**Kick-off: solenoid locking safety interlock switch for machine guards**

Our machine-builder customers need a switch that keeps a guard door locked while the machine runs down, which can take 40 s. A key on the door enters the switch. The control unlocks it with 24 V DC. If power fails, the door must stay locked.

**Volume and cost:** 30,000 a year, at a factory cost of 35 euro or less.

**Fit**
- Guard posts are already drilled for four M5 screws, 30 mm across by 148 mm along.
- No more than 50 mm wide, 52 mm deep and 220 mm long without the key; 650 g or less with it.
- The door carries the key on two M5 screws, 18 mm apart. It may arrive 1 mm off, sideways or up and down.
- One version must serve doors that close onto its front, back, either side or top end.
- The cable, ten cores of 0.5 mm², arrives from left, right or below through an M20 x 1.5 gland with 9 mm of thread.

**Function**
- Hold a pull of 1,300 N on the locked door.
- Report "door shut" and "door locked" separately. Each needs a safety circuit and a signal circuit, electrically separate, for 24 V and 2 A.
- Safety circuits must be forced open even if their contacts have welded (IEC 60947-5-1). "Locked" must never be reported with the door open.
- A screwdriver or wire must not pass for the key. ISO 14119 applies; low coding is enough.
- Holding the door unlocked may take 5 W at most. The control can give 1.5 A for half a second.
- Without power, maintenance staff must be able to free the door from outside with common tools, but nobody should do so in passing.

**Duty:** 500,000 openings, -20 to 60 °C, dust and coolant. Contacts and electrics must be protected to IP67.

The switch is not the door's stop. Processes and suppliers are open.

---

**What the pull does inside**

I design for 1,500 N, which leaves a margin over the 1,300 N asked. The key turns a wheel, and a bolt rises into a notch of the wheel. The key pulls 7 mm above the axle and the bolt resists about 9 mm below it, so the bolt takes 1,500 x 7 / 9 = 1,170 N. Both forces push the axle the same way, so it carries about 2,700 N. The head also sees 1,500 N at 22 mm above the body, or 33 Nm.

**Everything on one axis**

The door may come from any side, so the head must turn in 90 degree steps. Whatever passes from head to body then has to lie on the turning axis, or it would meet its partner in one position only. Two movements must pass: the lock's and the door's. I therefore make the bolt hollow and run a 3 mm door rod through it. A rod beside the bolt loses for that reason.

Below the head come solenoid, release and contacts in a column. Putting the solenoid beside the contact block would shorten the switch, but the yoke is 33 mm wide and the block 35 mm over its ears. Together they pass the 50 mm limit, and the mounting holes already call for a body of some 160 mm. The body becomes 42 x 165 mm with a 30 mm square head.

**Locked by springs, released by current**

A lock held by current would open when power fails during the run-down, so springs lift the bolt and the solenoid draws it. In the locked position the lock spring gives 0.39 N/mm x 12 mm = 4.7 N and the carrier's return spring 6.6 N.

The coil has 1,000 turns of 0.4 mm wire and 9 ohms. It needs 1.7 A to start over its 3.5 mm travel, which is 1.7² x 9 = 26 W. A plain coil held to 5 W would have only 44% of that current and roughly a fifth of the force. A small board therefore gives 1.7 A for 0.2 s, then 0.55 A, or 2.7 W in the cold coil. It caps its draw from the control at 1.5 A, which only a hot coil would pass. I estimate 20 N at the start; this is still to be tested. A 0.2 mm brass shim keeps the armature from sticking.

**One wheel for key, bolt and rod**

The wheel is 21 mm across and 8 mm wide. It has a pocket for each key direction, the rod's track and the bolt's notch. Stacked stampings would need joining and aligning, and milling would take several set-ups. At this cost and volume I choose metal injection moulding in 420 stainless, hardened. The notch's flank cups the bolt, so a pull does not wedge the bolt out.

The wheel turns 80 degrees, and the bolt can enter only from 55 degrees. Before that the rim holds it down, so an open door cannot read as locked. Pulling the key out turns the wheel back, and its track drives the rod down 3 mm.

Two blockers, each with a spring, put a tooth in the wheel's faces while the key is out. Either one stops the wheel. Two rails on the key rock both outward together, which a wire or a narrower blade cannot do.

**A metal head on a plastic body**

The axle is a bought 5 mm hardened dowel. With supports at the cheeks' inner faces it bends to about 720 MPa, against some 1,480 MPa of tensile strength in a pin hardened to 460 HV. Each cheek holds it over 3.5 mm, clear of the dowel's chamfer, and sees 1,350 / (5 x 3.5) = 77 MPa. At its root, 11 mm lower, it bends to 1,350 x 11 / 132 = 113 MPa. The 16 mm collar, bored 10 at its root, sees 33,000 / 340 = 97 MPa. Glass-filled polyamide would creep there, so the head seat is die-cast zinc, which yields at some 210 MPa when new and cool. Casting gives cheeks, collar and corner blocks in one piece, and only the bores and threads need machining.

The housing is different. Its skin is about 330 cm². In zinc, even at 2 mm, that is 440 g, against about 140 g for 3 mm of PA6-GF30. The zinc would break the 650 g limit. Aluminium would pass, but a painted, conducting box round eight terminals costs more. Body and cover are injection moulded, and the three entries are tapped to 9.2 mm of thread.

A 2 mm steel fork, pushed in from the front, holds the collar by a square neck. With the cover off it pulls out, and the head can be turned.

**Contacts that are pushed apart**

Each report has a carrier with two brass bridges, and each bridge has its own spring on an insulating web. This keeps safety and signal circuits separate. The carrier's window pushes the safety bridge off its contacts, so opening does not rely on a contact spring. Each bridge opens 2 mm at both ends. Rod and wheel force the door carrier; push tube and armature force the lock carrier.

**Release without power**

A dial in the cover takes a 3 mm hex key. Its crank, with 1.85 mm of throw, presses a washer on the push tube down and draws the bolt 0.5 mm below the wheel's rim. It stops at 190 degrees, past dead centre, and stays there. A security screw's head fills a notch in the dial and must be loosened first.

**Where the water stops**

The head stays open to dirt and drains at the back. A soft plug shuts the unused slot. The sealed room starts at the collar. O-rings on collar, bolt, rod and dial are squeezed 15 to 22%, and the cover gasket 22%.

**Making the rest**

- Contact block, lid, carriers and bobbin: moulded PBT-GF30, with no undercuts beyond simple slides.
- Dial and slot plug: moulded in PA6-GF30 and TPE. Gasket: pressed NBR.
- Head shell: die-cast zinc like the seat, with one slide for the front slot. Both are painted.
- Guide tube: sawn from drawn brass tube. Springs: coiled.
- Key and blockers: metal injection moulded, each with a flat face to be sintered on.
- Bolt, armature, push tube and rod: turned, as they are round and need close fits.
- Yoke, yoke plate, fork, shim, bridges and terminals: stamped.
- Pole: cold headed.
- Bought: axle, bolt bush, contact buttons, O-rings, clips, release washer, screws, and the key's grommets and sleeves.

**Putting it together**

1. Load carriers, bridges and springs into the block, weld on its lid and stake the terminals.
2. Build the solenoid, put it into the body from the front, screw the board over it and plug in the coil.
3. Drop in the lock spring, then the armature with bolt and push tube. Fit washer, clip and contact block, then the rod.
4. Build the head, seat it and push in the fork.
5. Fit the cover with its dial, and test all three states and the release.

**Check against the brief**

- **Size:** met. 42 mm wide, 46.4 deep over the security screw, 195.9 long over the head screws, within 50 x 52 x 220.
- **Mass:** met, 550 g with the key, of 650 g allowed.
- **Mounting, key screws, entries:** met. 30 x 148 mm for M5; 18 mm for M5; three M20 x 1.5.
- **Door directions:** met, by two slots and four head positions.
- **Misalignment of 1 mm:** to be tested. The slot's chamfers and the key's taper catch 1.2 mm sideways and 1.8 mm up and down, but the grommets have only 1.5 mm of rubber to give. The force that 1 mm puts on the key must be worked out, and the rubber made thicker if the key binds.
- **1,300 N:** to be tested; axle, cheeks and collar are calculated at 1,500 N. The body's plastic socket, the fork, the bolt's bush and the zinc's strength at 60 °C must still be worked out.
- **Separate reports and circuits:** met, four circuits in two sets. The 2 A rating is to be tested.
- **Forced opening:** direct by layout; to be tested to the standard.
- **No false "locked":** met with the head in place, missed once it is torn off.
- **Screwdriver or wire:** to be tested. A spare key does defeat the switch, as low coding allows.
- **Power:** met by calculation while holding: a hot coil takes 2.7 x 1.3 = 3.5 W, with the board's losses about 4 W from the supply, against 5 W. The draw at the start rests on the board's cap of 1.5 A. The board's circuit, which must set both currents, is not in the model yet. A cold coil takes about 1.2 A for 0.2 s, but a hot coil has some 30% more resistance and without the cap would take 1.2 x 1.3 = 1.56 A, just past the limit. Whether the solenoid always pulls in is to be tested, as the cap costs a hot coil some 4% of its pull at 24 V, but 18% on a supply 15% low, as 1.5 x 20.4 / (1.56 x 24) = 0.82. The pull-in must be tested hot and at that low voltage.
- **Locked without power, release by tool:** met, with a screwdriver and a 3 mm hex key.
- **Life, temperature, IP67:** to be tested.
- **Cost:** not costed; parts and assembly must be priced at 30,000 a year against the 35 euro. The one-piece wheel, cast seat and moulded housing serve it.

These weak spots stay open. The solenoid will not release while someone pulls the door with more than about 25 N, or with less if the coil is hot and the supply low; the control must switch off and on again. Our customers must be asked whether their doors pull harder than that; if so, the solenoid needs more force. The wiring ducts suit 0.5 mm² cores, and these bend tightly behind the entries and at the lowest terminals; a wiring trial must show whether the ducts have to grow.

One more is graver. A head that is torn off is not detected, as both safety contacts would close, so the door needs its own stop and, at higher risk, a second switch. Before release, the loss of the head must itself open both safety circuits, which it does not yet do in the model that follows. Without the wheel, the springs lift rod and bolt and hold both contacts shut. What has to be worked out is a part that the head alone holds back and that then forces both carriers down, whether the collar comes out with the head or stays behind in the fork.

design.py (build123d, millimetres) builds the pieces and their assembly, and ends with product, the parts list, where each made piece names the folder of its shop programs. Its other words: bodies: what moves as one, the first standing still; joins: how the copies of a body hold; joints: a tree, each at 0 in the pose drawn; after: joints that move first; holds_by: the pair that keeps a setting, or hand, or load; stops: copies that meet at the end of a range; followers: pushed along until they touch; springs: their two ends; order: each copy with the way it comes from, and how far; show: about six seconds of the product at work; stands: false if it is held, hung or bolted down; mounted: what a wall, door or bench holds; comes_out: pulls right out; along: threaded on before the wire is fixed; pushed: stays until it is moved on; part_of: the larger machine; in_place: wound, tied or threaded where it sits; yearly: how many are made in a year; spec: the ratings, loads, sizes and flows of such a product; harnesses: wires and cables with their ends, holds and runs, cut to length. Part 1 of 2:

FILE: design.py
"""Solenoid guard-locking safety switch: spring-locked, released by 24 V or by its dial."""
from functools import cache
from math import cos, radians, sin, tan

from build123d import *


DRAFT, FULL_DRAFT = 0.6, 1
STROKE, OVERRUN = 3, 0.5  # of bolt and rod, and what both may go below their rest

# Housing, about the bolt's axis; the seam lies between body and cover
WIDTH, LENGTH, WALL = 42, 165, 3
BACK, SEAM, BEVEL, FRONT, FLAT_W = 17.5, -18.5, -25.5, -28.5, 18
TOP_W, SHOULDER_Z, NECK_Z, FOOT_R = 33, 156.5, 163, 3
MOUNTS = [(x, z) for x in (-15, 15) for z in (6, 154)]
MOUNT_BORE, MOUNT_D, MOUNT_SEAT = 9, 5.3, -3  # for M5 screws to ISO 4762
DIAL_Z = 87
END_SCREWS, END_SEAT = [(0, 5), (0, 156)], -26
SIDE_SCREWS, SIDE_SEAT = [(-17.8, DIAL_Z), (17.8, DIAL_Z)], -23.7
SCREW_L, SCREW_BORE, SCREW_HOLE, PILOT, SMALL_PILOT = 16, 6.4, 3.2, 2.4, 1.8
ENTRY_D, ENTRY_PITCH, ENTRY_Y, ENTRY_Z, KNOCKOUT = 20, 1.5, 2, 22, 2  # M20 x 1.5 to EN 60423, for glands with 9 mm of thread
ENTRY_DEPTH, TAP_LEAD = 11.5, 2.3  # the knock-outs lie behind the whole thread and the tap's lead
ROOM_Z0, ROOM_Z1, FLOOR = 13.5, 146.5, BACK - WALL  # the sealed room
GASKET_AT, GASKET_W, GASKET_H, GROOVE_W, GROOVE_H = 1, 1.3, 2.3, 2, 1.8  # 50 Shore A

# Release dial
DIAL_D, DIAL_T, HEX_AF, DOT_AT, SECURITY_X = 13.5, 2, 3.2, 16.5, 8.3
STEM_D, STEM_END, BOSS_END, SOCKET_L, CRANK_D, CRANK_END, THROW = 8, -5.4, -7.5, 17, 4, -3.05, 1.85
DIAL_TURN, HUB_L, DIAL_LUG = 190, 1.5, (260, 310)  # its lug stops the dial past dead centre
DIAL_SEAT, DIAL_GROOVE = FRONT + DIAL_T, (FRONT - BOSS_END - 0.85, FRONT - BOSS_END - 0.1)

# Head, from the top of the body
HEAD_W, HEAD_H, HEAD_R, CORNER_W, CORNER_H, POCKET_W, POCKET_H = 30, 30.5, 2, 6.5, 5, 7, 2
HEAD_SCREW_PITCH, HEAD_SCREW_L = 22, 25
SLOT_W, SLOT_NARROW, RIB_W, MOUTH_W, MOUTH_DEPTH, SLOT_LEAD = 14, 11.5, 3, 16, 1.2, 1.3
MOUTH_LOW, SLOT_LOW, RIB_TOP, SLOT_STEP, SLOT_TOP, MOUTH_TOP = 0.5, 2.6, 5.1, 5.7, 11, 12.3  # from the axle
HOOD_X, HOOD_Y, HOOD_H, SEAT_T, SPIGOT_D, SPIGOT_H = 26.4, 24, 27.5, 4, 5.6, 9.5
AXLE_H, AXLE_D, AXLE_L, CHEEK_X, CHEEK_T = 15, 5, 25, 8.35, 4.15
COLLAR_D, COLLAR_L, NECK_AF, FORK_T, FORK_W, FORK_TIP, FORK_Z, FORK_PLAY = 16, 23.5, 12.5, 2, 20, 9.5, 144.15, 0.15
DOWEL_D, DOWEL_H, DOWEL_PITCH, DRAIN_W, DRAIN_H = 3, 1.3, 16.6, 6, 1.2
NECK_L, DOWEL_HOLE = FORK_T + 0.3, DOWEL_D + 0.3  # the collar centres the head, and the dowels only keep it from turning

# Wheel, blockers and key, from the axle
WHEEL_R, WHEEL_W, WHEEL_BORE, TRACK_W, NOTCH_LAND = 10.5, 8, 5.2, 3.5, 2
KEY_OFFSET, KEY_SAG, BAR_D, KEY_POCKET_W, POCKET_ANGLE = 7, 0.6, 3.2, 4.2, 46
LOCK_ANGLE, TURN = 55, 80  # the bolt rises into the notch anywhere between these turns of the wheel
ROD_REST, REST_SLOPE, CREST_AT, MID_RAMP, RAMP_END = 9, 22, 1.2, (7.6, 28), 50  # the track presses on the rod at 27 degrees at most
FLAP_X, FLAP_T, FLAP_W, FLAP_FOOT, FLAP_PIVOT, FLAP_SHOULDER, FLAP_LEAN = 6.85, 1.2, 15, -10.5, -8.5, 8, 6.5
TOOTH_W, TOOTH_LOW, TOOTH_TOP, TOOTH_L, TOOTH_DEPTH = 2.8, 9.1, 11, 2.1, 1.45
SPRING_AT, SPRING_SEAT, SPRING_RECESS, SPRING_BACK = 7.2, 3.3, 0.4, 11.1
SPRING_X = FLAP_X + FLAP_T - SPRING_RECESS - (SPRING_AT - FLAP_PIVOT) * tan(radians(FLAP_LEAN))
BLOCKER_SPRING = dict(wire=0.25, outer=3, active_coils=5, free_length=8, fitted_length=SPRING_BACK - SPRING_X)
AXLE_Z, CHEEK_TOP = LENGTH + AXLE_H, AXLE_H + SPRING_AT + SPRING_SEAT / 2
KEY_HOME = KEY_OFFSET * tan(radians(TURN - POCKET_ANGLE)) + (KEY_POCKET_W - BAR_D) / 2 / cos(radians(TURN - POCKET_ANGLE))
KEY_TRAVEL, KEY_BASE_W, KEY_BASE_L, KEY_HOLE_PITCH, KEY_SHOULDER = 50, 36, 17, 18, 0.1 - KEY_HOME - HEAD_W / 2
KEY_NOSE, KEY_FULL, KEY_TAPER, KEY_RAMP = 5, 1.5, 1.8, 1.5  # the prongs, from the crossbar
KEY_HOLES = [(x * KEY_HOLE_PITCH / 2, KEY_SHOULDER - KEY_BASE_L / 2) for x in (-1, 1)]
GROMMET_D, GROMMET_WAIST, GROMMET_H, SLEEVE_D = 13, 10, 7, 7

# Solenoid, from the underside of its yoke
YOKE_Z, YOKE_T, YOKE_W, YOKE_D, YOKE_H, LUG_W, LUG_HEAD, LUG_SPREAD, PLATE_COLLAR = 93.5, 2, 33, 24, 40.5, 8, 0.6, 0.8, 2
COIL_D, BOBBIN_D, FLANGE_T, GUIDE_D, GUIDE_WALL, CORE_D, ARMATURE_D = 26, 15.2, 1.5, 13, 0.25, 12.4, 12.3
FLOAT = 0.2  # the solenoid's side play, by which it lines itself up on the armature
POLE_H, POLE_NECK, POLE_BORE, POLE_POCKET, POLE_FLOOR, CONE_D, CONE_H = 18, 9.5, 5.8, 7.2, 3, 8.8, 3.5
BOLT_D, BOLT_BORE, PRESS_D, PRESS_L, PRESS, TUBE_D, TUBE_SEAT, TUBE_BORE, ROD_D = 8, 3.2, 6, 7, 0.03, 5.5, 5, 3.3, 3
BOLT_PLAY, BOLT_RELIEF, BUSH_D, BUSH_L = 0.05, 5.6, 10, 4
BOLT_CORD, BOLT_SEAL_W, ROD_CORD, ROD_SEAL_W, ROD_GLAND = 1.2, 1.5, 1, 1.4, 4.7  # the sliding seals: 50 Shore A, greased
BUSH_DEPTH = BUSH_L + BOLT_SEAL_W
SHIM_D, SHIM_BORE, SHIM_T = 8.6, 5.1, 0.2
BOBBIN_H, GUIDE_L = YOKE_H - YOKE_T - FLOAT, LENGTH - COLLAR_L - 0.5 - YOKE_Z - YOKE_T
ARMATURE_Z = YOKE_Z + YOKE_T + POLE_H - CONE_H + SHIM_T + OVERRUN
ARMATURE_TOP = LENGTH - COLLAR_L - STROKE
BOLT_L = AXLE_Z - WHEEL_R - ARMATURE_TOP
LOCK_SPRING_Z = YOKE_Z + YOKE_T + POLE_FLOOR
LOCK_SPRING = dict(wire=0.55, outer=6.9, active_coils=9, free_length=27, fitted_length=ARMATURE_Z - SHIM_T - LOCK_SPRING_Z)
BOARD_Y, BOARD_T, BOARD_W, BOARD_Z0, BOARD_Z1 = -14, 1.6, 35, 94.5, 143.5
BOARD_SCREWS = [(-14.3, 140), (14.3, 140)]

# Wiring: the coil's leads rise along the winding, turn through an eye of the board and come down into their socket
LEAD_X, LEAD_Y, LEAD_Z, LEAD_TAPE_Z, LEAD_LOOP = 11, -8.5, 104, 120, 31
LEAD_EYE_Z, LEAD_EYE_D, LEAD_SLIT, SOCKET_Z = 129.5, 6, 2, 104.5
SUPPLY_X, SUPPLY_Z = -12.5, 107.5  # pin 1 of the supply terminal: over the left duct, with room for ferrules
GUARD_Z, GUARD_W, GUARD_T = 31.5, 16, 2  # the wall between the entries and the door carrier

# Contact block, from its middle: the lock set above, the door set below
BLOCK_Z, SET_PITCH, BLOCK_WALL, EAR_X, SPINE, LID_L = 57.7, 24, 1.2, 15.3, (-22.5, 19), 45.8
BLOCK_BACK, CHAMBER_FLOOR, PAD_Y, CHAMBER_W, SPINE_Y, LID_Y = -1.3, -4.3, -17.7, 22.6, 5.5, -11.8
CARRIER_W, CARRIER_H, WINDOW_H, WEB_T, CONTACT_Y, CONTACT_X = 6, 19, 14, 1.5, -7.4, 7.7
CARRIER_BORE, CARRIER_LEAD = 4, 0.5  # the rod has room to sway when a pull on the key rocks the head
BRIDGE_W, BRIDGE_T, PEG_D, PEG_H, TIP_D, TIP_H, WIPE = 5, 0.8, 3.2, 0.45, 3, 0.6, 1
TERMINAL_W, TERMINAL_T, PAD_END, PAD_SCREW, COLLAR_H, CLAMP_T = 6.5, 1.2, 1, 4.1, 1.2, 0.8
TONGUE_W, TONGUE_L, TONGUE_HEAD = 3.5, BLOCK_BACK - CHAMBER_FLOOR, 0.5
LEG_AT = STROKE / 2 + WINDOW_H / 2 + 2 * TIP_H - WIPE  # a terminal's contact face, from the middle of its set
SHELF_AT, SHELF_T = -WINDOW_H / 2 + STROKE / 2 + OVERRUN, 2
LOCK_Z, DOOR_Z = (BLOCK_Z + way * SET_PITCH / 2 - STROKE / 2 for way in (1, -1))  # the carriers with the key out
TUBE_Z, ROD_Z = LOCK_Z + CARRIER_H / 2, DOOR_Z + CARRIER_H / 2
TUBE_L, ROD_L = ARMATURE_TOP - PRESS_L - 0.2 - TUBE_Z, AXLE_Z - ROD_REST - ROD_Z
RELEASE_Z, RELEASE_T = DIAL_Z - THROW - CRANK_D / 2 + OVERRUN, 1  # top and thickness of the washer that the crank presses down
RETURN_SPRING = dict(wire=0.55, outer=5.5, active_coils=9, free_length=19.5, fitted_length=WINDOW_H / 2 - STROKE / 2 - SHELF_AT - SHELF_T)
CONTACT_SPRING = dict(wire=0.35, outer=4.4, active_coils=5, free_length=8.2, fitted_length=(WINDOW_H - WEB_T - WIPE) / 2 - BRIDGE_T)
E_CLIPS = {4: (9, 0.7), 6: (12, 0.7)}  # DIN 6799: groove, outside, thickness

UP, DOWN = (Align.CENTER, Align.CENTER, Align.MIN), (Align.CENTER, Align.CENTER, Align.MAX)
CUT, ASIDE = Mode.SUBTRACT, Mode.PRIVATE


def drafted(sketch, plane, depth, draft=DRAFT):
    """The sketch on that plane, narrowing as it is drawn out along the plane's normal."""
    return plane * extrude(sketch, depth, dir=(0, 0, 1), taper=draft, mode=ASIDE)


def along_y(sketch, y0, y1, draft=DRAFT):
    """The sketch (x, z) at y0, narrowing towards y1."""
    plane = Plane.XZ.offset(-y0)
    solid = drafted(sketch, plane, abs(y1 - y0), draft)
    return solid if y1 < y0 else solid.mirror(plane)


def rounds(places, d):
    with BuildSketch() as sketch:
        with Locations(*places):
            Circle(d / 2)
    return sketch.sketch


def panes(*spans, r=0.5):
    """Rounded rectangles (x0, x1, y0, y1), each with its mirror image in x."""
    with BuildSketch() as sketch:
        for x0, x1, y0, y1 in spans:
            with Locations(*{(side * (x0 + x1) / 2, (y0 + y1) / 2) for side in (-1, 1)}):
                RectangleRounded(x1 - x0, y1 - y0, r)
    return sketch.sketch


def sector(r, start, end):
    with BuildSketch() as sketch:
        with BuildLine():
            arc = CenterArc((0, 0), r, start, end - start)
            Polyline(arc @ 1, (0, 0), arc @ 0)
        make_face()
    return sketch.sketch


def square(pitch):
    return [(x * pitch / 2, y * pitch / 2) for x in (-1, 1) for y in (-1, 1)]


def turned(*points):
    """A piece turned about z from its half section (r, z)."""
    with BuildPart() as piece:
        with BuildSketch(Plane.XZ):
            Polygon(*points, align=None)
        revolve(axis=Axis.Z)
    return piece.part


def tube(outer, inner, length):
    return turned((inner / 2, 0), (outer / 2, 0), (outer / 2, length), (inner / 2, length))


def groove_w(clip):
    return E_CLIPS[clip][1] + 0.05


def housing_outline(top):
    with BuildSketch() as outline:
        side = [(WIDTH / 2, 0), (WIDTH / 2, SHOULDER_Z), (TOP_W / 2, NECK_Z), (TOP_W / 2, top)]
        Polygon(*side, *[(-x, z) for x, z in side[::-1]], align=None)
        for z, radius in ((0, FOOT_R), (SHOULDER_Z, 4), (NECK_Z, 2)):
            fillet(outline.vertices().filter_by_position(Axis.Y, z, z), radius)
    return outline.sketch


def room_outline(grow=0):
    """The sealed room, which passes inside the side screws"""
    with BuildSketch() as room:
        with Locations((0, (ROOM_Z0 + ROOM_Z1) / 2)):
            RectangleRounded(WIDTH - 2 * WALL + 2 * grow, ROOM_Z1 - ROOM_Z0 + 2 * grow, 2 + grow)
        add(rounds(SIDE_SCREWS, 9.4 - 2 * grow), mode=CUT)
        fillet(room.vertices().filter_by_position(Axis.Y, DIAL_Z - 8, DIAL_Z + 8), 2 + grow)
    return room.sketch


def seal_path(width):
    return room_outline(GASKET_AT + width / 2) - room_outline(GASKET_AT - width / 2)


def entry(tapped):
    """A gland's thread, shut by a grooved knock-out; along -z from the outer face."""
    core, floor = (ENTRY_D - ENTRY_PITCH) / 2, -ENTRY_DEPTH
    with BuildPart() as hole:
        add(turned((0, 1), (core + 0.1, 1), (core, floor), (7.7, floor), (7.1, floor - 1.1), (6.6, floor - 1.1), (6, floor),
                   (5.2, floor), (4.6, floor - 0.6), (0, floor - 0.6)))
        if tapped:
            Cylinder(ENTRY_D / 2, ENTRY_DEPTH - TAP_LEAD, align=DOWN)
    return hole.part


ENTRIES = [
    Plane((-WIDTH / 2, ENTRY_Y, ENTRY_Z), z_dir=(-1, 0, 0)),
    Plane((WIDTH / 2, ENTRY_Y, ENTRY_Z), z_dir=(1, 0, 0)),
    Plane((0, ENTRY_Y, 0), z_dir=(0, 0, -1)),
]


def collar_socket():
    """The bore that takes the head's collar, with the seat of its O-ring and the holes for its dowels"""
    with BuildPart() as socket:
        add(drafted(rounds([(0, 0)], COLLAR_D + 0.2), -Plane.XY.offset(LENGTH), LENGTH - ROOM_Z1 + 0.5))
        with Locations((0, 0, LENGTH)):
            Cylinder(COLLAR_D / 2 + 1.2, 2, align=DOWN)
            with Locations(*square(DOWEL_PITCH)):
                Cylinder(DOWEL_HOLE / 2, DOWEL_H + 0.1, align=DOWN)
    return socket.part


def body_fittings():
    """Bosses and ribs that stand on the floor of the room"""
    wall, boss_r = WIDTH / 2 - 1.5, ENTRY_D / 2 + 2.5
    yoke_top, board_x, board_z = YOKE_Z + YOKE_H + YOKE_T + LUG_HEAD, *BOARD_SCREWS[1]
    with BuildPart() as fittings:
        with BuildSketch(Plane.YZ.offset(WIDTH / 2 - ENTRY_DEPTH - KNOCKOUT)):
            with Locations((ENTRY_Y, ENTRY_Z)):
                Circle(boss_r)
                Trapezoid(2 * boss_r + 0.4, FLOOR + 1 - ENTRY_Y, 89, rotation=90, align=(Align.CENTER, Align.MAX))
        extrude(amount=ENTRY_DEPTH + KNOCKOUT - 1.5)
        draft(fittings.faces().sort_by(Axis.X)[0], Plane.XZ.offset(boss_r - ENTRY_Y), FULL_DRAFT)
        mirror(about=Plane.YZ)
        for spans, top in (
            ([(7, wall, YOKE_Z - 2.6, YOKE_Z - 0.1), (9, wall, yoke_top + 0.1, yoke_top + 2.6)], -YOKE_D / 2),  # the solenoid's ribs
            ([(board_x - 2.5, wall, board_z - 2.5, board_z + 2.5)], BOARD_Y),
            ([(EAR_X - 2.5, wall, BLOCK_Z - 2.5, BLOCK_Z + 2.5)], BLOCK_BACK),
            ([(-8, 8, z - 1, z + 1) for z in (BLOCK_Z - 16, BLOCK_Z + 16)], SPINE_Y),
            ([(6.4, 8.5, DIAL_Z - 5.5, DIAL_Z + 5.5)], SEAM + 0.5),  # keep the wires off the release
            ([(-GUARD_W / 2, GUARD_W / 2, GUARD_Z, GUARD_Z + GUARD_T)], LID_Y),  # keeps them off the door carrier
        ):
            add(along_y(panes(*spans), FLOOR, top))
        beads = [(x, z) for side in (-1, 1) for x, z in ((side * YOKE_W / 3, YOKE_Z - 1), (side * (YOKE_W - YOKE_T) / 2, yoke_top + 1))]
        add(along_y(rounds(beads, 2), FLOOR, -YOKE_D / 4, 0))  # without draft, so that they hold the yoke square and tight
    return fittings.part


def end_pockets(mount_boss, screw_boss=None):
    """What is hollow above and below the sealed room, round the bosses of these diameters"""
    half = TOP_W / 2 - 2.3
    with BuildSketch() as pockets:
        add(panes((-half, half, 2.5, ROOM_Z0 - WALL), (-half, half, ROOM_Z1 + WALL, LENGTH - 2.3), r=0.8))
        add(rounds(MOUNTS, mount_boss), mode=CUT)
        if screw_boss:
            add(rounds(END_SCREWS, screw_boss), mode=CUT)
        fillet(pockets.vertices().filter_by(lambda v: abs(v.X) < half - 0.9 and min(abs(v.Y - z) for z in (2.5, ROOM_Z0 - WALL, ROOM_Z1 + WALL)) < 0.01), 0.5)
    return pockets.sketch


def body_corings():
    """Pockets that keep the walls even round socket, entries and screws"""
    with BuildPart() as pockets:
        add(along_y(end_pockets(MOUNT_D + 5), BACK, 1.5))
        add(along_y(end_pockets(MOUNT_BORE + 3, 2.8 * PILOT), SEAM, -1.5))
        add(along_y(panes((WIDTH / 2 - ENTRY_DEPTH + 0.5, WIDTH / 2 - 2.5, ENTRY_Z - 10, ENTRY_Z + 10)), BACK, ENTRY_Y + 5, FULL_DRAFT))
        add(along_y(panes((15, WIDTH / 2 - 2.5, DIAL_Z - 2.5, DIAL_Z + 2.5), r=1), BACK, SIDE_SEAT + SCREW_L + 3))
        with Locations(*ENTRIES):
            Cylinder(ENTRY_D / 2 + 2.5, ENTRY_DEPTH + KNOCKOUT, align=DOWN, mode=CUT)
        with Locations((0, 0, ROOM_Z1)):
            Cylinder(COLLAR_D / 2 + 2.6, LENGTH - ROOM_Z1, align=UP, mode=CUT)
    return pockets.part


@cache
def make_body(tapped=True):
    with BuildPart() as body:
        add(along_y(housing_outline(LENGTH + 1), SEAM, BACK))
        split(bisect_by=Plane.XY.offset(LENGTH), keep=Keep.BOTTOM)
        fillet(body.faces().sort_by(Axis.Y)[-1].edges().filter_by_position(Axis.Z, 0, LENGTH - 0.1), 0.8)
        add(along_y(room_outline(), SEAM, FLOOR), mode=CUT)
        fillet(body.edges().filter_by_position(Axis.Y, FLOOR - 0.01, FLOOR + 0.01), 1)
        add(body_fittings())
        add(body_corings(), mode=CUT)
        for plane in ENTRIES:
            add(plane * entry(tapped), mode=CUT)
        add(collar_socket(), mode=CUT)
        add(along_y(rounds(MOUNTS, MOUNT_BORE + 0.2), SEAM, MOUNT_SEAT), mode=CUT)
        for y in (MOUNT_SEAT, BACK):
            add(along_y(rounds(MOUNTS, MOUNT_D + 2 * abs(y) * tan(radians(DRAFT))), y, 0), mode=CUT)
        for places, d, y0, y1 in (
            (END_SCREWS, PILOT, SEAM, END_SEAT + SCREW_L + 0.6),
            (SIDE_SCREWS, PILOT, SEAM, SIDE_SEAT + SCREW_L + 0.6),
            (BOARD_SCREWS, SMALL_PILOT, BOARD_Y, BOARD_Y + 9),
            ([(-EAR_X, BLOCK_Z), (EAR_X, BLOCK_Z)], SMALL_PILOT, BLOCK_BACK, BLOCK_BACK + 8),
        ):
            add(along_y(rounds(places, d), y0, y1), mode=CUT)
    return body.part


def bevelled(inset):
    """All that lies behind the cover's flat and its two bevels, less inset."""
    slope = (BEVEL - FRONT) / (WIDTH / 2 - FLAT_W / 2)
    side = [(FLAT_W / 2, FRONT + inset), (WIDTH / 2 + 2, BEVEL + 2 * slope + inset), (WIDTH / 2 + 2, SEAM)]
    with BuildPart() as room:
        with BuildSketch():
            Polygon(*side, *[(-x, y) for x, y in side[::-1]], align=None)
        extrude(amount=LENGTH)
    return room.part


def dial_marks():
    """A shut padlock below the dial, an open one above, and the arrow that the dial is turned through."""
    with BuildSketch() as marks:
        with Locations((0, DIAL_Z)):
            Circle(10.2)
            Circle(9, mode=CUT)
        with Locations((-13, DIAL_Z)):
            Rectangle(14, 13, mode=Mode.INTERSECT)
        for way, lift in ((-1, 0), (1, 0.8)):
            with Locations(Pos(0, DIAL_Z) * Rot(Z=180 - way * 43) * Pos(9.6, 0)):
                RegularPolygon(1.6, 3, rotation=-way * 90)
            with Locations((0, DIAL_Z + way * 10)):
                Rectangle(4, 3)
            with Locations((0, DIAL_Z + way * (12 + lift))):
                Circle(1.8)
                Circle(0.9, mode=CUT)
    return marks.sketch


@cache
def make_cover():
    with BuildPart() as cover:
        add(along_y(housing_outline(LENGTH), SEAM, FRONT, FULL_DRAFT) & bevelled(0))
        corners = cover.edges().filter_by(lambda e: e.bounding_box().max.Y < SEAM - 1 and min(abs(v.X) for v in e.vertices()) > TOP_W / 2 - 1)
        fillet(corners.filter_by(lambda e: max(v.Y for v in e.vertices()) < BEVEL + 0.1 and e.length > 100), 0.6)
        with BuildPart(mode=CUT):  # the hollow behind the face
            add(along_y(room_outline(-1), SEAM, FRONT, FULL_DRAFT))
            add(along_y(end_pockets(MOUNT_BORE + 3, SCREW_BORE + 2), SEAM, FRONT, FULL_DRAFT))
            add(bevelled(2.5), mode=Mode.INTERSECT)
            add(along_y(rounds([(0, DIAL_Z)], DIAL_D + 5), FRONT, DIAL_SEAT + HUB_L + 2, FULL_DRAFT), mode=CUT)
            add(along_y(rounds([(0, DIAL_Z)], STEM_D + 6.5), FRONT, SEAM - 2, FULL_DRAFT), mode=CUT)
            add(along_y(panes((-7, 7, DIAL_Z - 3.6, DIAL_Z + 3.6)).moved(Pos(9, 0)), FRONT, SEAM, FULL_DRAFT), mode=CUT)
        add(along_y(rounds([(0, DIAL_Z)], STEM_D + 4.2), FRONT, BOSS_END, FULL_DRAFT))  # bears the stem up to its crank
        add(along_y(panes((-1, 1, DIAL_Z + 7, BOARD_Z0 + 4)), FRONT + 1, BOARD_Y - BOARD_T - 0.1))  # holds the board's foot down
        with BuildSketch(Plane.XZ.offset(-SEAM)):
            add(seal_path(GROOVE_W))
        extrude(amount=GROOVE_H, mode=CUT)
        add(along_y(rounds(MOUNTS, MOUNT_BORE + 0.3), FRONT, SEAM, FULL_DRAFT), mode=CUT)
        add(along_y(rounds(END_SCREWS, SCREW_BORE), FRONT, END_SEAT, FULL_DRAFT), mode=CUT)
        add(along_y(panes((SIDE_SCREWS[1][0] - SCREW_BORE / 2, WIDTH, DIAL_Z - SCREW_BORE / 2, DIAL_Z + SCREW_BORE / 2), r=3.1), FRONT, SIDE_SEAT, FULL_DRAFT), mode=CUT)
        for places, d, y in (
            (END_SCREWS + SIDE_SCREWS, SCREW_HOLE, SEAM),
            ([(0, DIAL_Z)], DIAL_D + 0.5, DIAL_SEAT),
            ([(0, DIAL_Z)], STEM_D + 2.4, DIAL_SEAT + HUB_L + 2),  # for the dial's O-ring
            ([(SECURITY_X, DIAL_Z)], 6, DIAL_SEAT),
            ([(SECURITY_X, DIAL_Z)], PILOT, SEAM - 1),
            ([(0, DIAL_Z - DOT_AT), (0, DIAL_Z + DOT_AT)], 2.4, FRONT + 1.2),
        ):
            add(along_y(rounds(places, d), FRONT, y, 0), mode=CUT)
        add(along_y(sector(DIAL_D / 2 + 0.25, DIAL_LUG[0] - DIAL_TURN, DIAL_LUG[1]).moved(Pos(0, DIAL_Z)), FRONT, DIAL_SEAT + HUB_L + 0.1, 0), mode=CUT)
        add(along_y(rounds([(0, DIAL_Z)], STEM_D + 0.3), DIAL_SEAT, BOSS_END), mode=CUT)
        add(along_y(dial_marks(), FRONT, FRONT + 0.5, 0), mode=CUT)
    return cover.part


def make_gasket():
    """At its free height; body and cover squeeze it by a fifth, and its nibs keep it in the groove"""
    side, middle = WIDTH / 2 - WALL + GASKET_AT, (ROOM_Z0 + ROOM_Z1) / 2
    with BuildPart() as gasket:
        with BuildSketch():
            add(seal_path(GASKET_W))
        extrude(amount=GASKET_H)
        for grid in ((2 * side, 38, 2, 4), (side, ROOM_Z1 - ROOM_Z0 + 2 * GASKET_AT, 2, 2)):
            with Locations((0, middle, GASKET_H / 2)), GridLocations(*grid):
                Cylinder(GROOVE_W / 2 + 0.1, GASKET_H - 1)
    return gasket.part


def make_dial():
    """Its face is z = 0 and its pointer -y; the crank on its stem lies opposite the pointer."""
    stem = FRONT - STEM_END
    with BuildPart() as dial:
        Cylinder(DIAL_D / 2, DIAL_T, align=DOWN)
        chamfer(dial.edges().sort_by(Axis.Z)[-1], 0.3)
        add(drafted(rounds([(0, 0)], STEM_D + 0.1), -Plane.XY.offset(-DIAL_T), -stem - DIAL_T))
        with BuildSketch(Plane.XY.offset(-DIAL_T)):  # hub and stop lug
            Circle(STEM_D / 2 + 1.05)
            add(sector(DIAL_D / 2 - 0.1, *DIAL_LUG))
        extrude(amount=-HUB_L)
        with Locations((0, THROW, stem + 1)):
            Cylinder(CRANK_D / 2, CRANK_END - STEM_END + 1, align=DOWN)
        add(tube(STEM_D + 1, 6, DIAL_GROOVE[1] - DIAL_GROOVE[0]).moved(Pos(0, 0, DIAL_GROOVE[0])), mode=CUT)
        with BuildSketch(mode=ASIDE) as socket:  # for a 3 mm key to ISO 2936
            RegularPolygon(HEX_AF / 2 + 0.05, 6, major_radius=False)
        add(drafted(socket.sketch, -Plane.XY, SOCKET_L), mode=CUT)
        with Locations((SECURITY_X, 0)):
            Cylinder(2.9, DIAL_T, align=DOWN, mode=CUT)
        with BuildSketch():
            Polygon((-0.8, -3), (0, -5.8), (0.8, -3), align=None)
        extrude(amount=-0.5, mode=CUT)
    return dial.part


def slot_section(lead):
    """The ledges open less sideways than upward, so that they bear a high key down and do not pinch it."""
    rib, ledge = RIB_W / 2 - 0.6 * lead, SLOT_NARROW / 2 + 0.4 * lead
    side = [(rib, RIB_TOP), (rib, SLOT_LOW), (SLOT_W / 2, SLOT_LOW), (SLOT_W / 2, SLOT_STEP + lead), (ledge, SLOT_STEP + lead), (ledge, SLOT_TOP)]
    with BuildSketch() as section:
        Polygon(*side, *[(-x, y) for x, y in side[::-1]], align=None)
    return section.sketch


def key_slot(face):
    """The stepped slot; its mouth, ledges and rib are chamfered. y runs from the axle, and the head's face lies at z = face."""
    with BuildPart() as slot:
        for w, low, top, z in ((MOUTH_W, MOUTH_LOW, MOUTH_TOP, face), (SLOT_W, SLOT_LOW, SLOT_TOP, face - MOUTH_DEPTH)):
            with BuildSketch(Plane.XY.offset(z)):
                with Locations((0, (low + top) / 2)):
                    Rectangle(w, top - low)
        loft(ruled=True)
        for lead in (SLOT_LEAD, 0):
            with BuildSketch(Plane.XY.offset(face - MOUTH_DEPTH - SLOT_LEAD + lead)):
                add(slot_section(lead))
        loft(ruled=True)
        extrude(slot.faces().sort_by(Axis.Z)[0], 1.8)
    return slot.part


def make_slot_plug():
    """Lies deep in the slot that is not used; two beads catch behind the wall, and a blade in its recess lifts it out"""
    middle = (SLOT_STEP + SLOT_TOP) / 2
    with BuildPart() as plug:
        add(key_slot(0))
        split(bisect_by=Plane.XY.offset(-MOUTH_DEPTH - 0.3), keep=Keep.BOTTOM)
        with Locations(*[(side * SLOT_NARROW / 2, middle, HOOD_H - HEAD_H - 0.6) for side in (-1, 1)]):
            Cylinder(0.5, 4, rotation=(90, 0, 0))
        with Locations((0, middle, -MOUTH_DEPTH)):
            Box(SLOT_NARROW - 2.5, 3, 2, align=DOWN, mode=CUT)
    return plug.part


def front_slot():
    return Plane.XZ.shift_origin((0, 0, AXLE_H)) * key_slot(HEAD_W / 2)


HEAD_SCREWS = square(HEAD_SCREW_PITCH)


def head_corners(width, r):
    """Four squares that reach so far into the head's corners."""
    inner = HEAD_W / 2 - width
    return panes((inner, HEAD_W, inner, HEAD_W), (inner, HEAD_W, -HEAD_W, -inner), r=r)


def head_block():
    return drafted(panes((-HEAD_W / 2, HEAD_W / 2, -HEAD_W / 2, HEAD_W / 2), r=HEAD_R), Plane.XY, HEAD_H)


def drain():
    """Lets water out at the back of the head"""
    return panes((-DRAIN_W / 2, DRAIN_W / 2, HOOD_Y / 2 - 1.5, HEAD_W))


@cache
def make_head_shell():
    with BuildPart() as shell:
        add(head_block())
        fillet(shell.faces().sort_by(Axis.Z)[-1].edges(), 0.5)
        with BuildSketch(mode=ASIDE) as hood:
            RectangleRounded(HOOD_X, HOOD_Y, 1)
            add(rounds(HEAD_SCREWS, 7.4), mode=CUT)
            fillet(hood.vertices(), 0.8)
        add(drafted(hood.sketch, Plane.XY, HOOD_H, FULL_DRAFT), mode=CUT)
        fillet(shell.edges().filter_by_position(Axis.Z, HOOD_H - 0.01, HOOD_H + 0.01), 0.3)
        add(drafted(panes((-HOOD_X / 2, HOOD_X / 2, -HOOD_Y / 2, HOOD_Y / 2), r=1), Plane.XY, CORNER_H, FULL_DRAFT), mode=CUT)
        add(drafted(head_corners(CORNER_W + 0.15, 0.5), Plane.XY, CORNER_H, FULL_DRAFT), mode=CUT)
        add(drafted(head_corners(POCKET_W, 3), -Plane.XY.offset(HEAD_H), POCKET_H, FULL_DRAFT), mode=CUT)
        add(drafted(rounds(HEAD_SCREWS, SPIGOT_D + 0.3), Plane.XY, SPIGOT_H + 0.2), mode=CUT)
        add(drafted(rounds(HEAD_SCREWS, 4), Plane.XY.offset(SPIGOT_H), HEAD_H - SPIGOT_H, FULL_DRAFT), mode=CUT)
        add(drafted(panes((CHEEK_X + 0.5, HOOD_X / 2 + 0.5, -1, 1)), -Plane.XY.offset(HOOD_H), HOOD_H - CHEEK_TOP - 0.1, FULL_DRAFT))  # shut the springs in
        add(drafted(drain(), Plane.XY, DRAIN_H), mode=CUT)
        add(front_slot(), mode=CUT)
        add(Plane.XY.offset(AXLE_H) * key_slot(HEAD_H - AXLE_H), mode=CUT)
    return shell.part


@cache
def make_head_seat(machined=True):
    """Corner blocks, the cheeks that carry the axle, and the collar that guides the bolt."""
    with BuildPart() as seat:
        add(drafted(head_corners(CORNER_W, 0.6), Plane.XY, CORNER_H, FULL_DRAFT) & head_block())
        add(drafted(panes((0.2 - HOOD_X / 2, HOOD_X / 2 - 0.2, 0.2 - HOOD_Y / 2, HOOD_Y / 2 - 0.2), r=1), Plane.XY, SEAT_T, FULL_DRAFT))
        add(drafted(rounds(HEAD_SCREWS, SPIGOT_D), Plane.XY, SPIGOT_H))
        with BuildPart():  # the cheeks, each with a pocket for a blocker's spring
            with BuildSketch(Plane.YZ.offset(CHEEK_X)):
                with Locations((0, SEAT_T)):
                    Trapezoid(13.8, CHEEK_TOP - SEAT_T, 82, align=(Align.CENTER, Align.MIN))
            extrude(amount=CHEEK_T)
            add(drafted(panes((CHEEK_X, CHEEK_X + CHEEK_T, -9, 9)), Plane.XY.offset(SEAT_T), HOOD_H, FULL_DRAFT), mode=Mode.INTERSECT)
            with BuildSketch(Plane.YZ.offset(SPRING_BACK)):
                with Locations((0, AXLE_H + SPRING_AT + 2)):
                    SlotCenterToCenter(4, SPRING_SEAT, rotation=90)
            extrude(amount=-CHEEK_T, mode=CUT)
            mirror(about=Plane.YZ)
        plate = seat.faces().filter_by_position(Axis.Z, SEAT_T - 0.01, SEAT_T + 0.01).sort_by(SortBy.AREA)[-1]
        fillet([edge for root in plate.inner_wires() for edge in root.edges()], 0.35)
        # A rib for each blocker to rock on, and a guide for each face of the wheel
        add(drafted(panes((BUSH_D / 2 + 0.45, FLAP_X, -7, 2.2)), Plane.XY.offset(SEAT_T), AXLE_H + FLAP_PIVOT - SEAT_T))
        add(drafted(panes((WHEEL_W / 2 + 0.1, 5.9, -9, -3.8)), Plane.XY.offset(SEAT_T), 7.5))
        add(drafted(rounds([(0, 0)], COLLAR_D), -Plane.XY, COLLAR_L))
        fillet(seat.faces().filter_by_position(Axis.Z, -0.01, 0.01).sort_by(SortBy.AREA)[-1].inner_wires()[0].edges(), 0.4)
        add(drafted(rounds(square(DOWEL_PITCH), DOWEL_D), -Plane.XY, DOWEL_H))
        add(drafted(drain(), Plane.XY, SEAT_T, -FULL_DRAFT), mode=CUT)
        with BuildSketch(Plane.XY.offset(FORK_Z - LENGTH)):  # square neck: four positions of the head
            Circle(COLLAR_D)
            Rectangle(NECK_AF, NECK_AF, mode=CUT)
        extrude(amount=NECK_L, mode=CUT)
        add(drafted(rounds([(0, 0)], BOLT_D - 0.4), Plane.XY.offset(-COLLAR_L), COLLAR_L + SEAT_T, FULL_DRAFT), mode=CUT)
        add(drafted(rounds([(0, 0)], BUSH_D - 0.6), -Plane.XY.offset(SEAT_T), BUSH_DEPTH, FULL_DRAFT), mode=CUT)
        if machined:
            with Locations((0, 0, SEAT_T - BUSH_DEPTH)):  # for the bolt's bush and O-ring
                Cylinder(BUSH_D / 2, BUSH_DEPTH, align=UP, mode=CUT)
                Cone(0, BUSH_D / 2 - 0.1, (BUSH_D / 2 - 0.1) / tan(radians(59)), align=DOWN, mode=CUT)
            with Locations(Plane.XY.offset(-COLLAR_L).reverse()):
                CounterSinkHole(BOLT_D / 2, BOLT_D / 2 + 0.5, COLLAR_L + SEAT_T, 90)
            with Locations((0, 0, AXLE_H)):
                Cylinder(AXLE_D / 2, HEAD_W, rotation=(0, 90, 0), mode=CUT)
            with Locations(*HEAD_SCREWS):
                Cylinder(1.5, SPIGOT_H, align=UP, mode=CUT)
    return seat.part


def fork_outline():
    """Corners (x, y, radius) of the fork, whose legs straddle the collar's neck."""
    gap = NECK_AF / 2 + FORK_PLAY
    side = [(gap, -gap, 1), (gap, FORK_TIP, 1.5), (FORK_W / 2, FORK_TIP, 1), (FORK_W / 2, SEAM + 0.2, 2)]
    return side[::-1] + [(-x, y, r) for x, y, r in side]


def blank(corners):
    """A flat from its corners (x, y, radius)."""
    with BuildSketch() as flat:
        Polygon(*[c[:2] for c in corners], align=None)
        for x, y, r in corners:
            if r:
                fillet(flat.vertices().sort_by_distance((x, y))[0], r)
    return flat.sketch


FORK_EYE_Y, FORK_EYE_D = SEAM + 5.2, 3.5


def make_fork():
    with BuildPart() as fork:
        with BuildSketch():
            add(blank(fork_outline()))
            add(rounds([(0, FORK_EYE_Y)], FORK_EYE_D), mode=CUT)
        extrude(amount=FORK_T, dir=(0, 0, 1))
    return fork.part


def over_rod(r, turn):
    """The point of the wheel that faces the rod after this turn."""
    return r * sin(radians(turn)), -r * cos(radians(turn))


def rod_track():
    """The rod rests against a wall behind a low crest, rises on a slow ramp, and dwells while the key goes home"""
    wall, dwell, slope, end = -ROD_D / 2 - 0.05, ROD_REST - STROKE, radians(REST_SLOPE), TURN + 17
    rest, crest = ((x, ROD_D / 2 / cos(slope) - ROD_REST - ROD_D / 2 - x * tan(slope)) for x in (wall, CREST_AT))
    with BuildSketch() as track:
        with BuildLine():
            Polyline(over_rod(dwell, end), over_rod(2 * WHEEL_R, end), (wall, -2 * WHEEL_R), rest, crest)
            ThreePointArc(crest, over_rod(*MID_RAMP), over_rod(dwell, RAMP_END))
            ThreePointArc(over_rod(dwell, RAMP_END), over_rod(dwell, TURN), over_rod(dwell, end))
        make_face()
        fillet(track.vertices().sort_by_distance(crest)[0], 0.8)
    return track.sketch


def make_wheel():
    """It has a pocket for the key from either slot, and a notch whose flank cups the bolt; y points up with the key out; greased"""
    floor, side = STROKE + OVERRUN - WHEEL_R, BOLT_D / 2 + 0.2
    notch = blank([(-NOTCH_LAND, floor, 0.5), (-NOTCH_LAND, -2 * WHEEL_R, 0), (side, -2 * WHEEL_R, 0), (side, floor, 1.2)])
    with BuildPart() as wheel:
        with BuildSketch() as face:
            Circle(WHEEL_R)
            with PolarLocations(KEY_OFFSET - KEY_SAG + (KEY_POCKET_W - BAR_D + WHEEL_R) / 2, 2, 90 + POCKET_ANGLE, -180):
                SlotCenterToCenter(WHEEL_R, KEY_POCKET_W, mode=CUT)
            fillet(face.vertices().filter_by(lambda v: Vector(v).length > WHEEL_R - 0.01 and v.Y > 1), 0.8)
        extrude(amount=WHEEL_W / 2)
        draft(wheel.faces().filter_by(Plane.XY, reverse=True), Plane.XY, DRAFT)
        with BuildSketch(Plane.XY.offset(WHEEL_W / 2)):  # for a blocker's tooth
            with Locations((0, TOOTH_LOW - 0.7)):
                RectangleRounded(TOOTH_W + 1, WHEEL_R, 0.3, align=(Align.CENTER, Align.MIN))
        extrude(amount=-TOOTH_DEPTH, mode=CUT)
        with BuildSketch(Plane.XY.offset(WHEEL_W / 2)):  # keeps the walls even
            SlotArc(CenterArc((0, 0), 6.2, 185, 85), 3.6)
        extrude(amount=-2, mode=CUT)
        mirror(about=Plane.XY)
        with BuildSketch():
            Circle(WHEEL_BORE / 2)
            for turn in (LOCK_ANGLE, TURN):
                add(notch, rotation=turn)
        extrude(amount=WHEEL_W, both=True, mode=CUT)
        with BuildPart(mode=ASIDE) as cup:  # the flank that takes the locking force
            Cylinder(BOLT_D / 2, WHEEL_R, align=UP)
            fillet(cup.edges().sort_by(Axis.Z)[0], 0.5)
        add(Rot(Z=LOCK_ANGLE) * Pos(0, floor) * Rot(X=90) * cup.part, mode=CUT)
        extrude(rod_track(), TRACK_W / 2, both=True, mode=CUT)
    return wheel.part


def make_blocker():
    """It hangs on the axle with its tooth in the wheel, until a rail of the key rocks it outward; its inner face is z = 0"""
    with BuildPart() as blocker:
        for lead, z in ((1.5, 0), (0, FLAP_T - 0.5), (0, FLAP_T)):
            with BuildSketch(Plane.XY.offset(z)):
                with Locations((0, FLAP_FOOT)):
                    Rectangle(FLAP_W - 2 * lead, FLAP_SHOULDER - FLAP_FOOT - lead, align=(Align.CENTER, Align.MIN))
        loft(ruled=True)
        with Locations((0, TOOTH_TOP)):
            Box(TOOTH_W + 2, TOOTH_TOP, FLAP_T, align=(Align.CENTER, Align.MAX, Align.MIN))
            Box(TOOTH_W, TOOTH_TOP - TOOTH_LOW, TOOTH_L, align=(Align.CENTER, Align.MAX, Align.MAX))
        Cylinder(AXLE_D / 2 + 0.2, FLAP_T, align=UP, mode=CUT)
        with Locations((0, SPRING_AT, FLAP_T)):
            Cylinder(SPRING_SEAT / 2, SPRING_RECESS, align=DOWN, mode=CUT)
    return blocker.part


def prong_ramp(plane, level, fall, depth):
    """The wedge that both prongs of the key lose to lead them in; the plane's x runs along the key."""
    with BuildPart() as wedge:
        with BuildSketch(plane):
            Polygon((KEY_FULL, level), (2 * KEY_NOSE - KEY_FULL, level - 2 * fall), (2 * KEY_NOSE - KEY_FULL, level), align=None)
        extrude(amount=depth, dir=plane.z_dir)
        mirror(about=Plane.YZ)
    return wedge.part


def rail_ramps():
    return prong_ramp(Plane.YZ.offset(SLOT_NARROW / 2 - 0.2), -BAR_D / 2, KEY_RAMP, 2)


def make_key():
    """A stirrup about its crossbar; the two rails under it run ahead as prongs and free the blockers"""
    window, top, rail, low = WHEEL_W / 2 + 0.4, BAR_D / 2, SLOT_W / 2 - 0.2, SLOT_LOW + 0.3 - KEY_OFFSET
    with BuildPart() as key:
        with BuildSketch(mode=ASIDE) as plate:
            add(panes((0.2 - SLOT_NARROW / 2, SLOT_NARROW / 2 - 0.2, KEY_SHOULDER - 1, KEY_NOSE + 1)))
            add(panes((-KEY_BASE_W / 2, KEY_BASE_W / 2, KEY_SHOULDER - KEY_BASE_L, KEY_SHOULDER), r=2))
            fillet(plate.vertices().filter_by(lambda v: abs(v.X) < rail and abs(v.Y - KEY_SHOULDER) < 0.01), 0.8)
            add(panes((-window, window, -KEY_HOME - WHEEL_R, WHEEL_R)), mode=CUT)
        add(drafted(plate.sketch, Plane.XY.offset(-top), BAR_D))
        add(drafted(rounds(KEY_HOLES, GROMMET_WAIST + 0.05), Plane.XY.offset(-top), BAR_D), mode=CUT)
        with BuildSketch(Plane.XY.offset(-top)):
            add(panes((window, rail, KEY_SHOULDER - 1, KEY_NOSE + 1)))
        extrude(amount=low + top)
        split(bisect_by=Plane.XZ.offset(-KEY_NOSE))
        add(prong_ramp(Plane((0, 0, top), x_dir=(0, 1, 0), z_dir=(0, 0, -1)), rail, KEY_TAPER, top - low), mode=CUT)
        add(prong_ramp(Plane.YZ, low, -KEY_RAMP, rail), mode=CUT)
        add(rail_ramps(), mode=CUT)
        with Locations((0, 0, 0.02)):
            Cylinder(top - 0.04, 2 * window + 1, rotation=(0, 90, 0))
    return key.part


def make_grommet():
    """Lets the key give to the slot"""
    half = [(SLEEVE_D / 2 - 0.05, GROMMET_H / 2), (GROMMET_D / 2, GROMMET_H / 2), (GROMMET_D / 2, BAR_D / 2), (GROMMET_WAIST / 2, BAR_D / 2)]
    return turned(*half, *[(r, -z) for r, z in half[::-1]])


def make_sleeve():
    """Takes the load of the door's M5 screw off the grommet"""
    half, bore, r, flange = GROMMET_H / 2, MOUNT_D / 2, SLEEVE_D / 2, GROMMET_D / 2
    return turned((bore, -half), (r, -half), (r, half), (flange, half), (flange, half + 0.8), (bore, half + 0.8))


def make_bolt():
    """From the shoulder that seats on the armature, with a seat for the rod's O-ring"""
    r, tail, bore, seat = (BOLT_D - BOLT_PLAY) / 2, (PRESS_D + PRESS) / 2, BOLT_BORE / 2, ROD_GLAND / 2
    return turned((bore, BOLT_L), (r - 0.3, BOLT_L), (r, BOLT_L - 0.3), (r, 0), (BOLT_RELIEF / 2, 0), (BOLT_RELIEF / 2, -1), (tail, -1), (tail, 0.5 - PRESS_L),
                  (tail - 0.15, -PRESS_L), (seat, -PRESS_L), (seat, ROD_SEAL_W - PRESS_L), (bore, ROD_SEAL_W - PRESS_L))


def make_armature():
    length, r, cone = ARMATURE_TOP - ARMATURE_Z, ARMATURE_D / 2, CONE_H * (ARMATURE_D - CONE_D) / (CORE_D - CONE_D)
    step = length - PRESS_L - 0.3
    return turned((TUBE_SEAT / 2, 0), (CONE_D / 2, 0), (r, cone), (r, length - 0.3), (r - 0.3, length),
                  (PRESS_D / 2, length), (PRESS_D / 2, step), (TUBE_SEAT / 2, step))


def make_shim():
    """Keeps the armature from sticking to the pole"""
    return tube(SHIM_D, SHIM_BORE, SHIM_T)


TUBE_SHOULDER, TUBE_CLIP_AT = ARMATURE_Z - SHIM_T - TUBE_Z, RELEASE_Z - RELEASE_T - TUBE_Z
FOOT_D, FOOT_L = TUBE_SEAT - 0.05, RELEASE_Z - TUBE_Z + 0.1
TUBE_LAND, WAIST_TAPER = 2, 1  # a waist between the two lands clears the pole when a pull on the key rocks the head
WAIST = [(TUBE_D, FOOT_L + TUBE_LAND), (FOOT_D, FOOT_L + TUBE_LAND + WAIST_TAPER), (FOOT_D, TUBE_SHOULDER - TUBE_LAND - WAIST_TAPER), (TUBE_D, TUBE_SHOULDER - TUBE_LAND)]


def make_push_tube():
    """Pressed into the armature until its shoulder holds the shim; its end shuts the rod's O-ring in, and its foot carries the release washer"""
    r, foot, seat, free, groove = TUBE_D / 2, FOOT_D / 2, (TUBE_SEAT + PRESS) / 2, TUBE_SEAT / 2 - 0.05, TUBE_CLIP_AT - groove_w(4)
    return turned((TUBE_BORE / 2, 0), (foot, 0), (foot, groove), (2, groove), (2, TUBE_CLIP_AT), (foot, TUBE_CLIP_AT), (foot, FOOT_L), (r, FOOT_L),
                  *[(d / 2, z) for d, z in WAIST], (r, TUBE_SHOULDER),
                  (seat, TUBE_SHOULDER), (seat, TUBE_SHOULDER + PRESS_L), (free, TUBE_SHOULDER + PRESS_L + 0.5), (free, TUBE_L), (TUBE_BORE / 2, TUBE_L))


def make_rod():
    with BuildPart() as rod:
        add(turned((0, 0), (ROD_D / 2 - 0.5, 0), (ROD_D / 2, 1.5), (ROD_D / 2, ROD_L - ROD_D / 2), (0, ROD_L - ROD_D / 2)))
        with Locations((0, 0, ROD_L - ROD_D / 2)):
            Sphere(ROD_D / 2)
    return rod.part


def pole_section(tail=None):
    """The lock spring stands in its pocket. It is riveted into the yoke; tail is the plain length that it has before"""
    neck, bore = POLE_NECK / 2 - 0.03, POLE_BORE / 2
    end = [(neck, -YOKE_T - tail), (bore, -YOKE_T - tail)] if tail else [(neck, -YOKE_T), (neck + 0.8, -YOKE_T), (neck + 0.8, -YOKE_T - 0.6), (bore, -YOKE_T - 0.6)]
    lip = CONE_D / 2 + (CORE_D - CONE_D) / 2 * (1 - 0.8 / CONE_H)
    return [(bore, POLE_FLOOR), (POLE_POCKET / 2, POLE_FLOOR), (POLE_POCKET / 2, POLE_H - CONE_H), (CONE_D / 2, POLE_H - CONE_H),
            (lip, POLE_H - 0.8), (CORE_D / 2, POLE_H - 0.8), (CORE_D / 2, 0), (neck, 0), *end]


def make_pole(tail=None):
    return turned(*pole_section(tail))


def make_yoke(lug=None):
    """Its lugs are staked over the plate; lug is their plain height before"""
    with BuildPart() as yoke:
        with BuildSketch(Plane.XZ) as section:
            for inset, mode in ((0, Mode.ADD), (YOKE_T, CUT)):
                with Locations((0, inset)):
                    RectangleRounded(YOKE_W - 2 * inset, 2 * YOKE_H, YOKE_T + 1 - inset, align=(Align.CENTER, Align.MIN), mode=mode)
            split(bisect_by=Plane.XZ.offset(-YOKE_H), keep=Keep.TOP)
        extrude(amount=YOKE_D / 2, both=True)
        Cylinder(POLE_NECK / 2, YOKE_T, align=UP, mode=CUT)
        with Locations(*[(side * (YOKE_W - YOKE_T) / 2, 0, YOKE_H) for side in (-1, 1)]):
            Box(YOKE_T, LUG_W, lug or YOKE_T, align=UP)
            if not lug:
                with Locations((0, 0, YOKE_T)):
                    Box(YOKE_T, LUG_W + 2 * LUG_SPREAD, LUG_HEAD, align=UP)
    return yoke.part


def yoke_plate_outline():
    x, notch = YOKE_W / 2, LUG_W / 2 + 0.05
    end = [(x, -YOKE_D / 2, 1), (x, -notch, 0), (x - YOKE_T - 0.05, -notch, 0), (x - YOKE_T - 0.05, notch, 0), (x, notch, 0), (x, YOKE_D / 2, 1)]
    return end + [(-x, -y, r) for x, y, r in end]

def make_yoke_plate():
    with BuildPart() as plate:
        with BuildSketch():
            add(blank(yoke_plate_outline()))
        extrude(amount=YOKE_T)
        Cylinder(GUIDE_D / 2 + 0.05 + YOKE_T / 2, YOKE_T + PLATE_COLLAR, align=UP)
        Cylinder(GUIDE_D / 2 + 0.05, YOKE_T + PLATE_COLLAR, align=UP, mode=CUT)
    return plate.part


def make_guide_tube():
    return tube(GUIDE_D, GUIDE_D - 2 * GUIDE_WALL, GUIDE_L)  # shut in between the yoke and the head's collar


def lead_groove():
    """Takes the start of the winding out along the bobbin's lower flange"""
    return Pos(0, -BOBBIN_D / 2, FLANGE_T) * Box(YOKE_W / 2, 1, 0.6, align=(Align.MIN, Align.MAX, Align.MAX), mode=ASIDE)


def make_bobbin():
    """Its flanges lie between the body's floor and the board, which keeps the solenoid in"""
    with BuildPart() as bobbin:
        with BuildSketch(Plane.XY, Plane.XY.offset(BOBBIN_H - FLANGE_T)):
            add(panes((YOKE_T + 1 - YOKE_W / 2, YOKE_W / 2 - YOKE_T - 1, BOARD_Y + FLOAT, FLOOR - FLOAT), r=1))
        extrude(amount=FLANGE_T)
        add(lead_groove(), mode=CUT)
        Cylinder(BOBBIN_D / 2, BOBBIN_H, align=UP)
        for plane in (Plane.XY, -Plane.XY.offset(BOBBIN_H)):
            add(drafted(rounds([(0, 0)], GUIDE_D + 0.2 + BOBBIN_H * tan(radians(DRAFT))), plane, BOBBIN_H / 2), mode=CUT)
    return bobbin.part


def make_coil():
    return tube(COIL_D, BOBBIN_D, BOBBIN_H - 2 * FLANGE_T)


def make_board():
    """The notch lets a hook reach the fork's eye; the coil's sleeved leads, with their plug on, slip flat through the slit into the round eye, which keeps them off the seam"""
    height, eye = BOARD_Z1 - BOARD_Z0, LEAD_EYE_Z - BOARD_Z0
    side = [(BOARD_W / 2, 0, 1), (BOARD_W / 2, height, 1), (6, height, 1), (6, height - 6, 1)]
    with BuildPart() as board:
        with BuildSketch() as outline:
            add(blank(side + [(-x, y, r) for x, y, r in side[::-1]]))
            add(rounds([(x, z - BOARD_Z0) for x, z in BOARD_SCREWS], 2.4), mode=CUT)
            with Locations((LEAD_X, eye)):
                Circle(LEAD_EYE_D / 2, mode=CUT)
                Rectangle(BOARD_W, LEAD_SLIT, align=(Align.MIN, Align.CENTER), mode=CUT)
            fillet(outline.vertices().filter_by_position(Axis.Y, eye - LEAD_SLIT, eye + LEAD_SLIT), 1)
        extrude(amount=BOARD_T, dir=(0, 0, 1))
    return board.part


@cache
def make_block():
    """Four chambers, each for a pair of terminals, across a channel for the two carriers"""
    sets, leg, channel = (-SET_PITCH / 2, SET_PITCH / 2), LEG_AT + TERMINAL_T, CARRIER_W / 2 + 0.3
    half_w, half_h, front = CHAMBER_W / 2 + BLOCK_WALL + 0.5, SET_PITCH / 2 + leg + BLOCK_WALL, PAD_Y + TERMINAL_T
    grow = (CHAMBER_FLOOR - front) * tan(radians(DRAFT))
    with BuildPart() as block:
        add(along_y(panes((-half_w, half_w, -half_h, half_h), r=1), BLOCK_BACK, front))
        add(along_y(panes((-channel - 1.8, channel + 1.8, *SPINE), r=0.5), BLOCK_BACK, SPINE_Y))
        add(along_y(panes((-EAR_X - 2.4, EAR_X + 2.4, -3, 3), r=2), BLOCK_BACK, CHAMBER_FLOOR))
        add(along_y(panes(*[(channel + 1.1, half_w - 0.4, z - 0.75, z + 0.75) for z in (*sets, 0)]), front, PAD_Y - 3.5, FULL_DRAFT))
        for z in sets:
            for low, high in ((z + 1.8, z + leg), (z - leg, z - 1.8)):
                add(along_y(panes((-CHAMBER_W / 2 - grow, CHAMBER_W / 2 + grow, low - grow, high + grow), r=0.3), front, CHAMBER_FLOOR), mode=CUT)
        with BuildPart(mode=CUT):
            add(along_y(panes((-channel - 0.2, channel + 0.2, -half_h - 2, half_h + 2)), front, SPINE_Y - 2))
            shelves = panes(*[(ROD_D / 2 + 0.3, channel + 1, z + SHELF_AT - 0.05, z + SHELF_AT + SHELF_T + 0.05) for z in sets], r=0.3)
            add(along_y(shelves, SPINE_Y - 2, -3), mode=CUT)
        with BuildSketch(Plane.XZ.offset(-BLOCK_BACK)):
            with Locations(*[(0, z) for z in sets]):
                with GridLocations(2 * CONTACT_X, 2 * LEG_AT + TERMINAL_T, 2, 2):
                    Rectangle(TONGUE_W + 0.1, TERMINAL_T + 0.1)
            add(rounds([(-EAR_X, 0), (EAR_X, 0)], 2.4))
        extrude(amount=BLOCK_BACK - CHAMBER_FLOOR, mode=CUT)
    return block.part


def make_block_lid():
    """A trough that shuts the channel, and keeps the carriers in it"""
    front, half_w, half_h = PAD_Y + TERMINAL_T, CARRIER_W / 2 + 0.4, LID_L / 2
    with BuildPart() as lid:
        add(along_y(panes((-half_w - 0.8, half_w + 0.8, -half_h, half_h)), front, front - 1))
        add(along_y(panes((-half_w, half_w, -half_h, half_h)), front, LID_Y))
        add(along_y(panes((1.2 - half_w, half_w - 1.2, 1.2 - half_h, half_h - 1.2)), front - 1, LID_Y - 1.2), mode=CUT)
    return lid.part
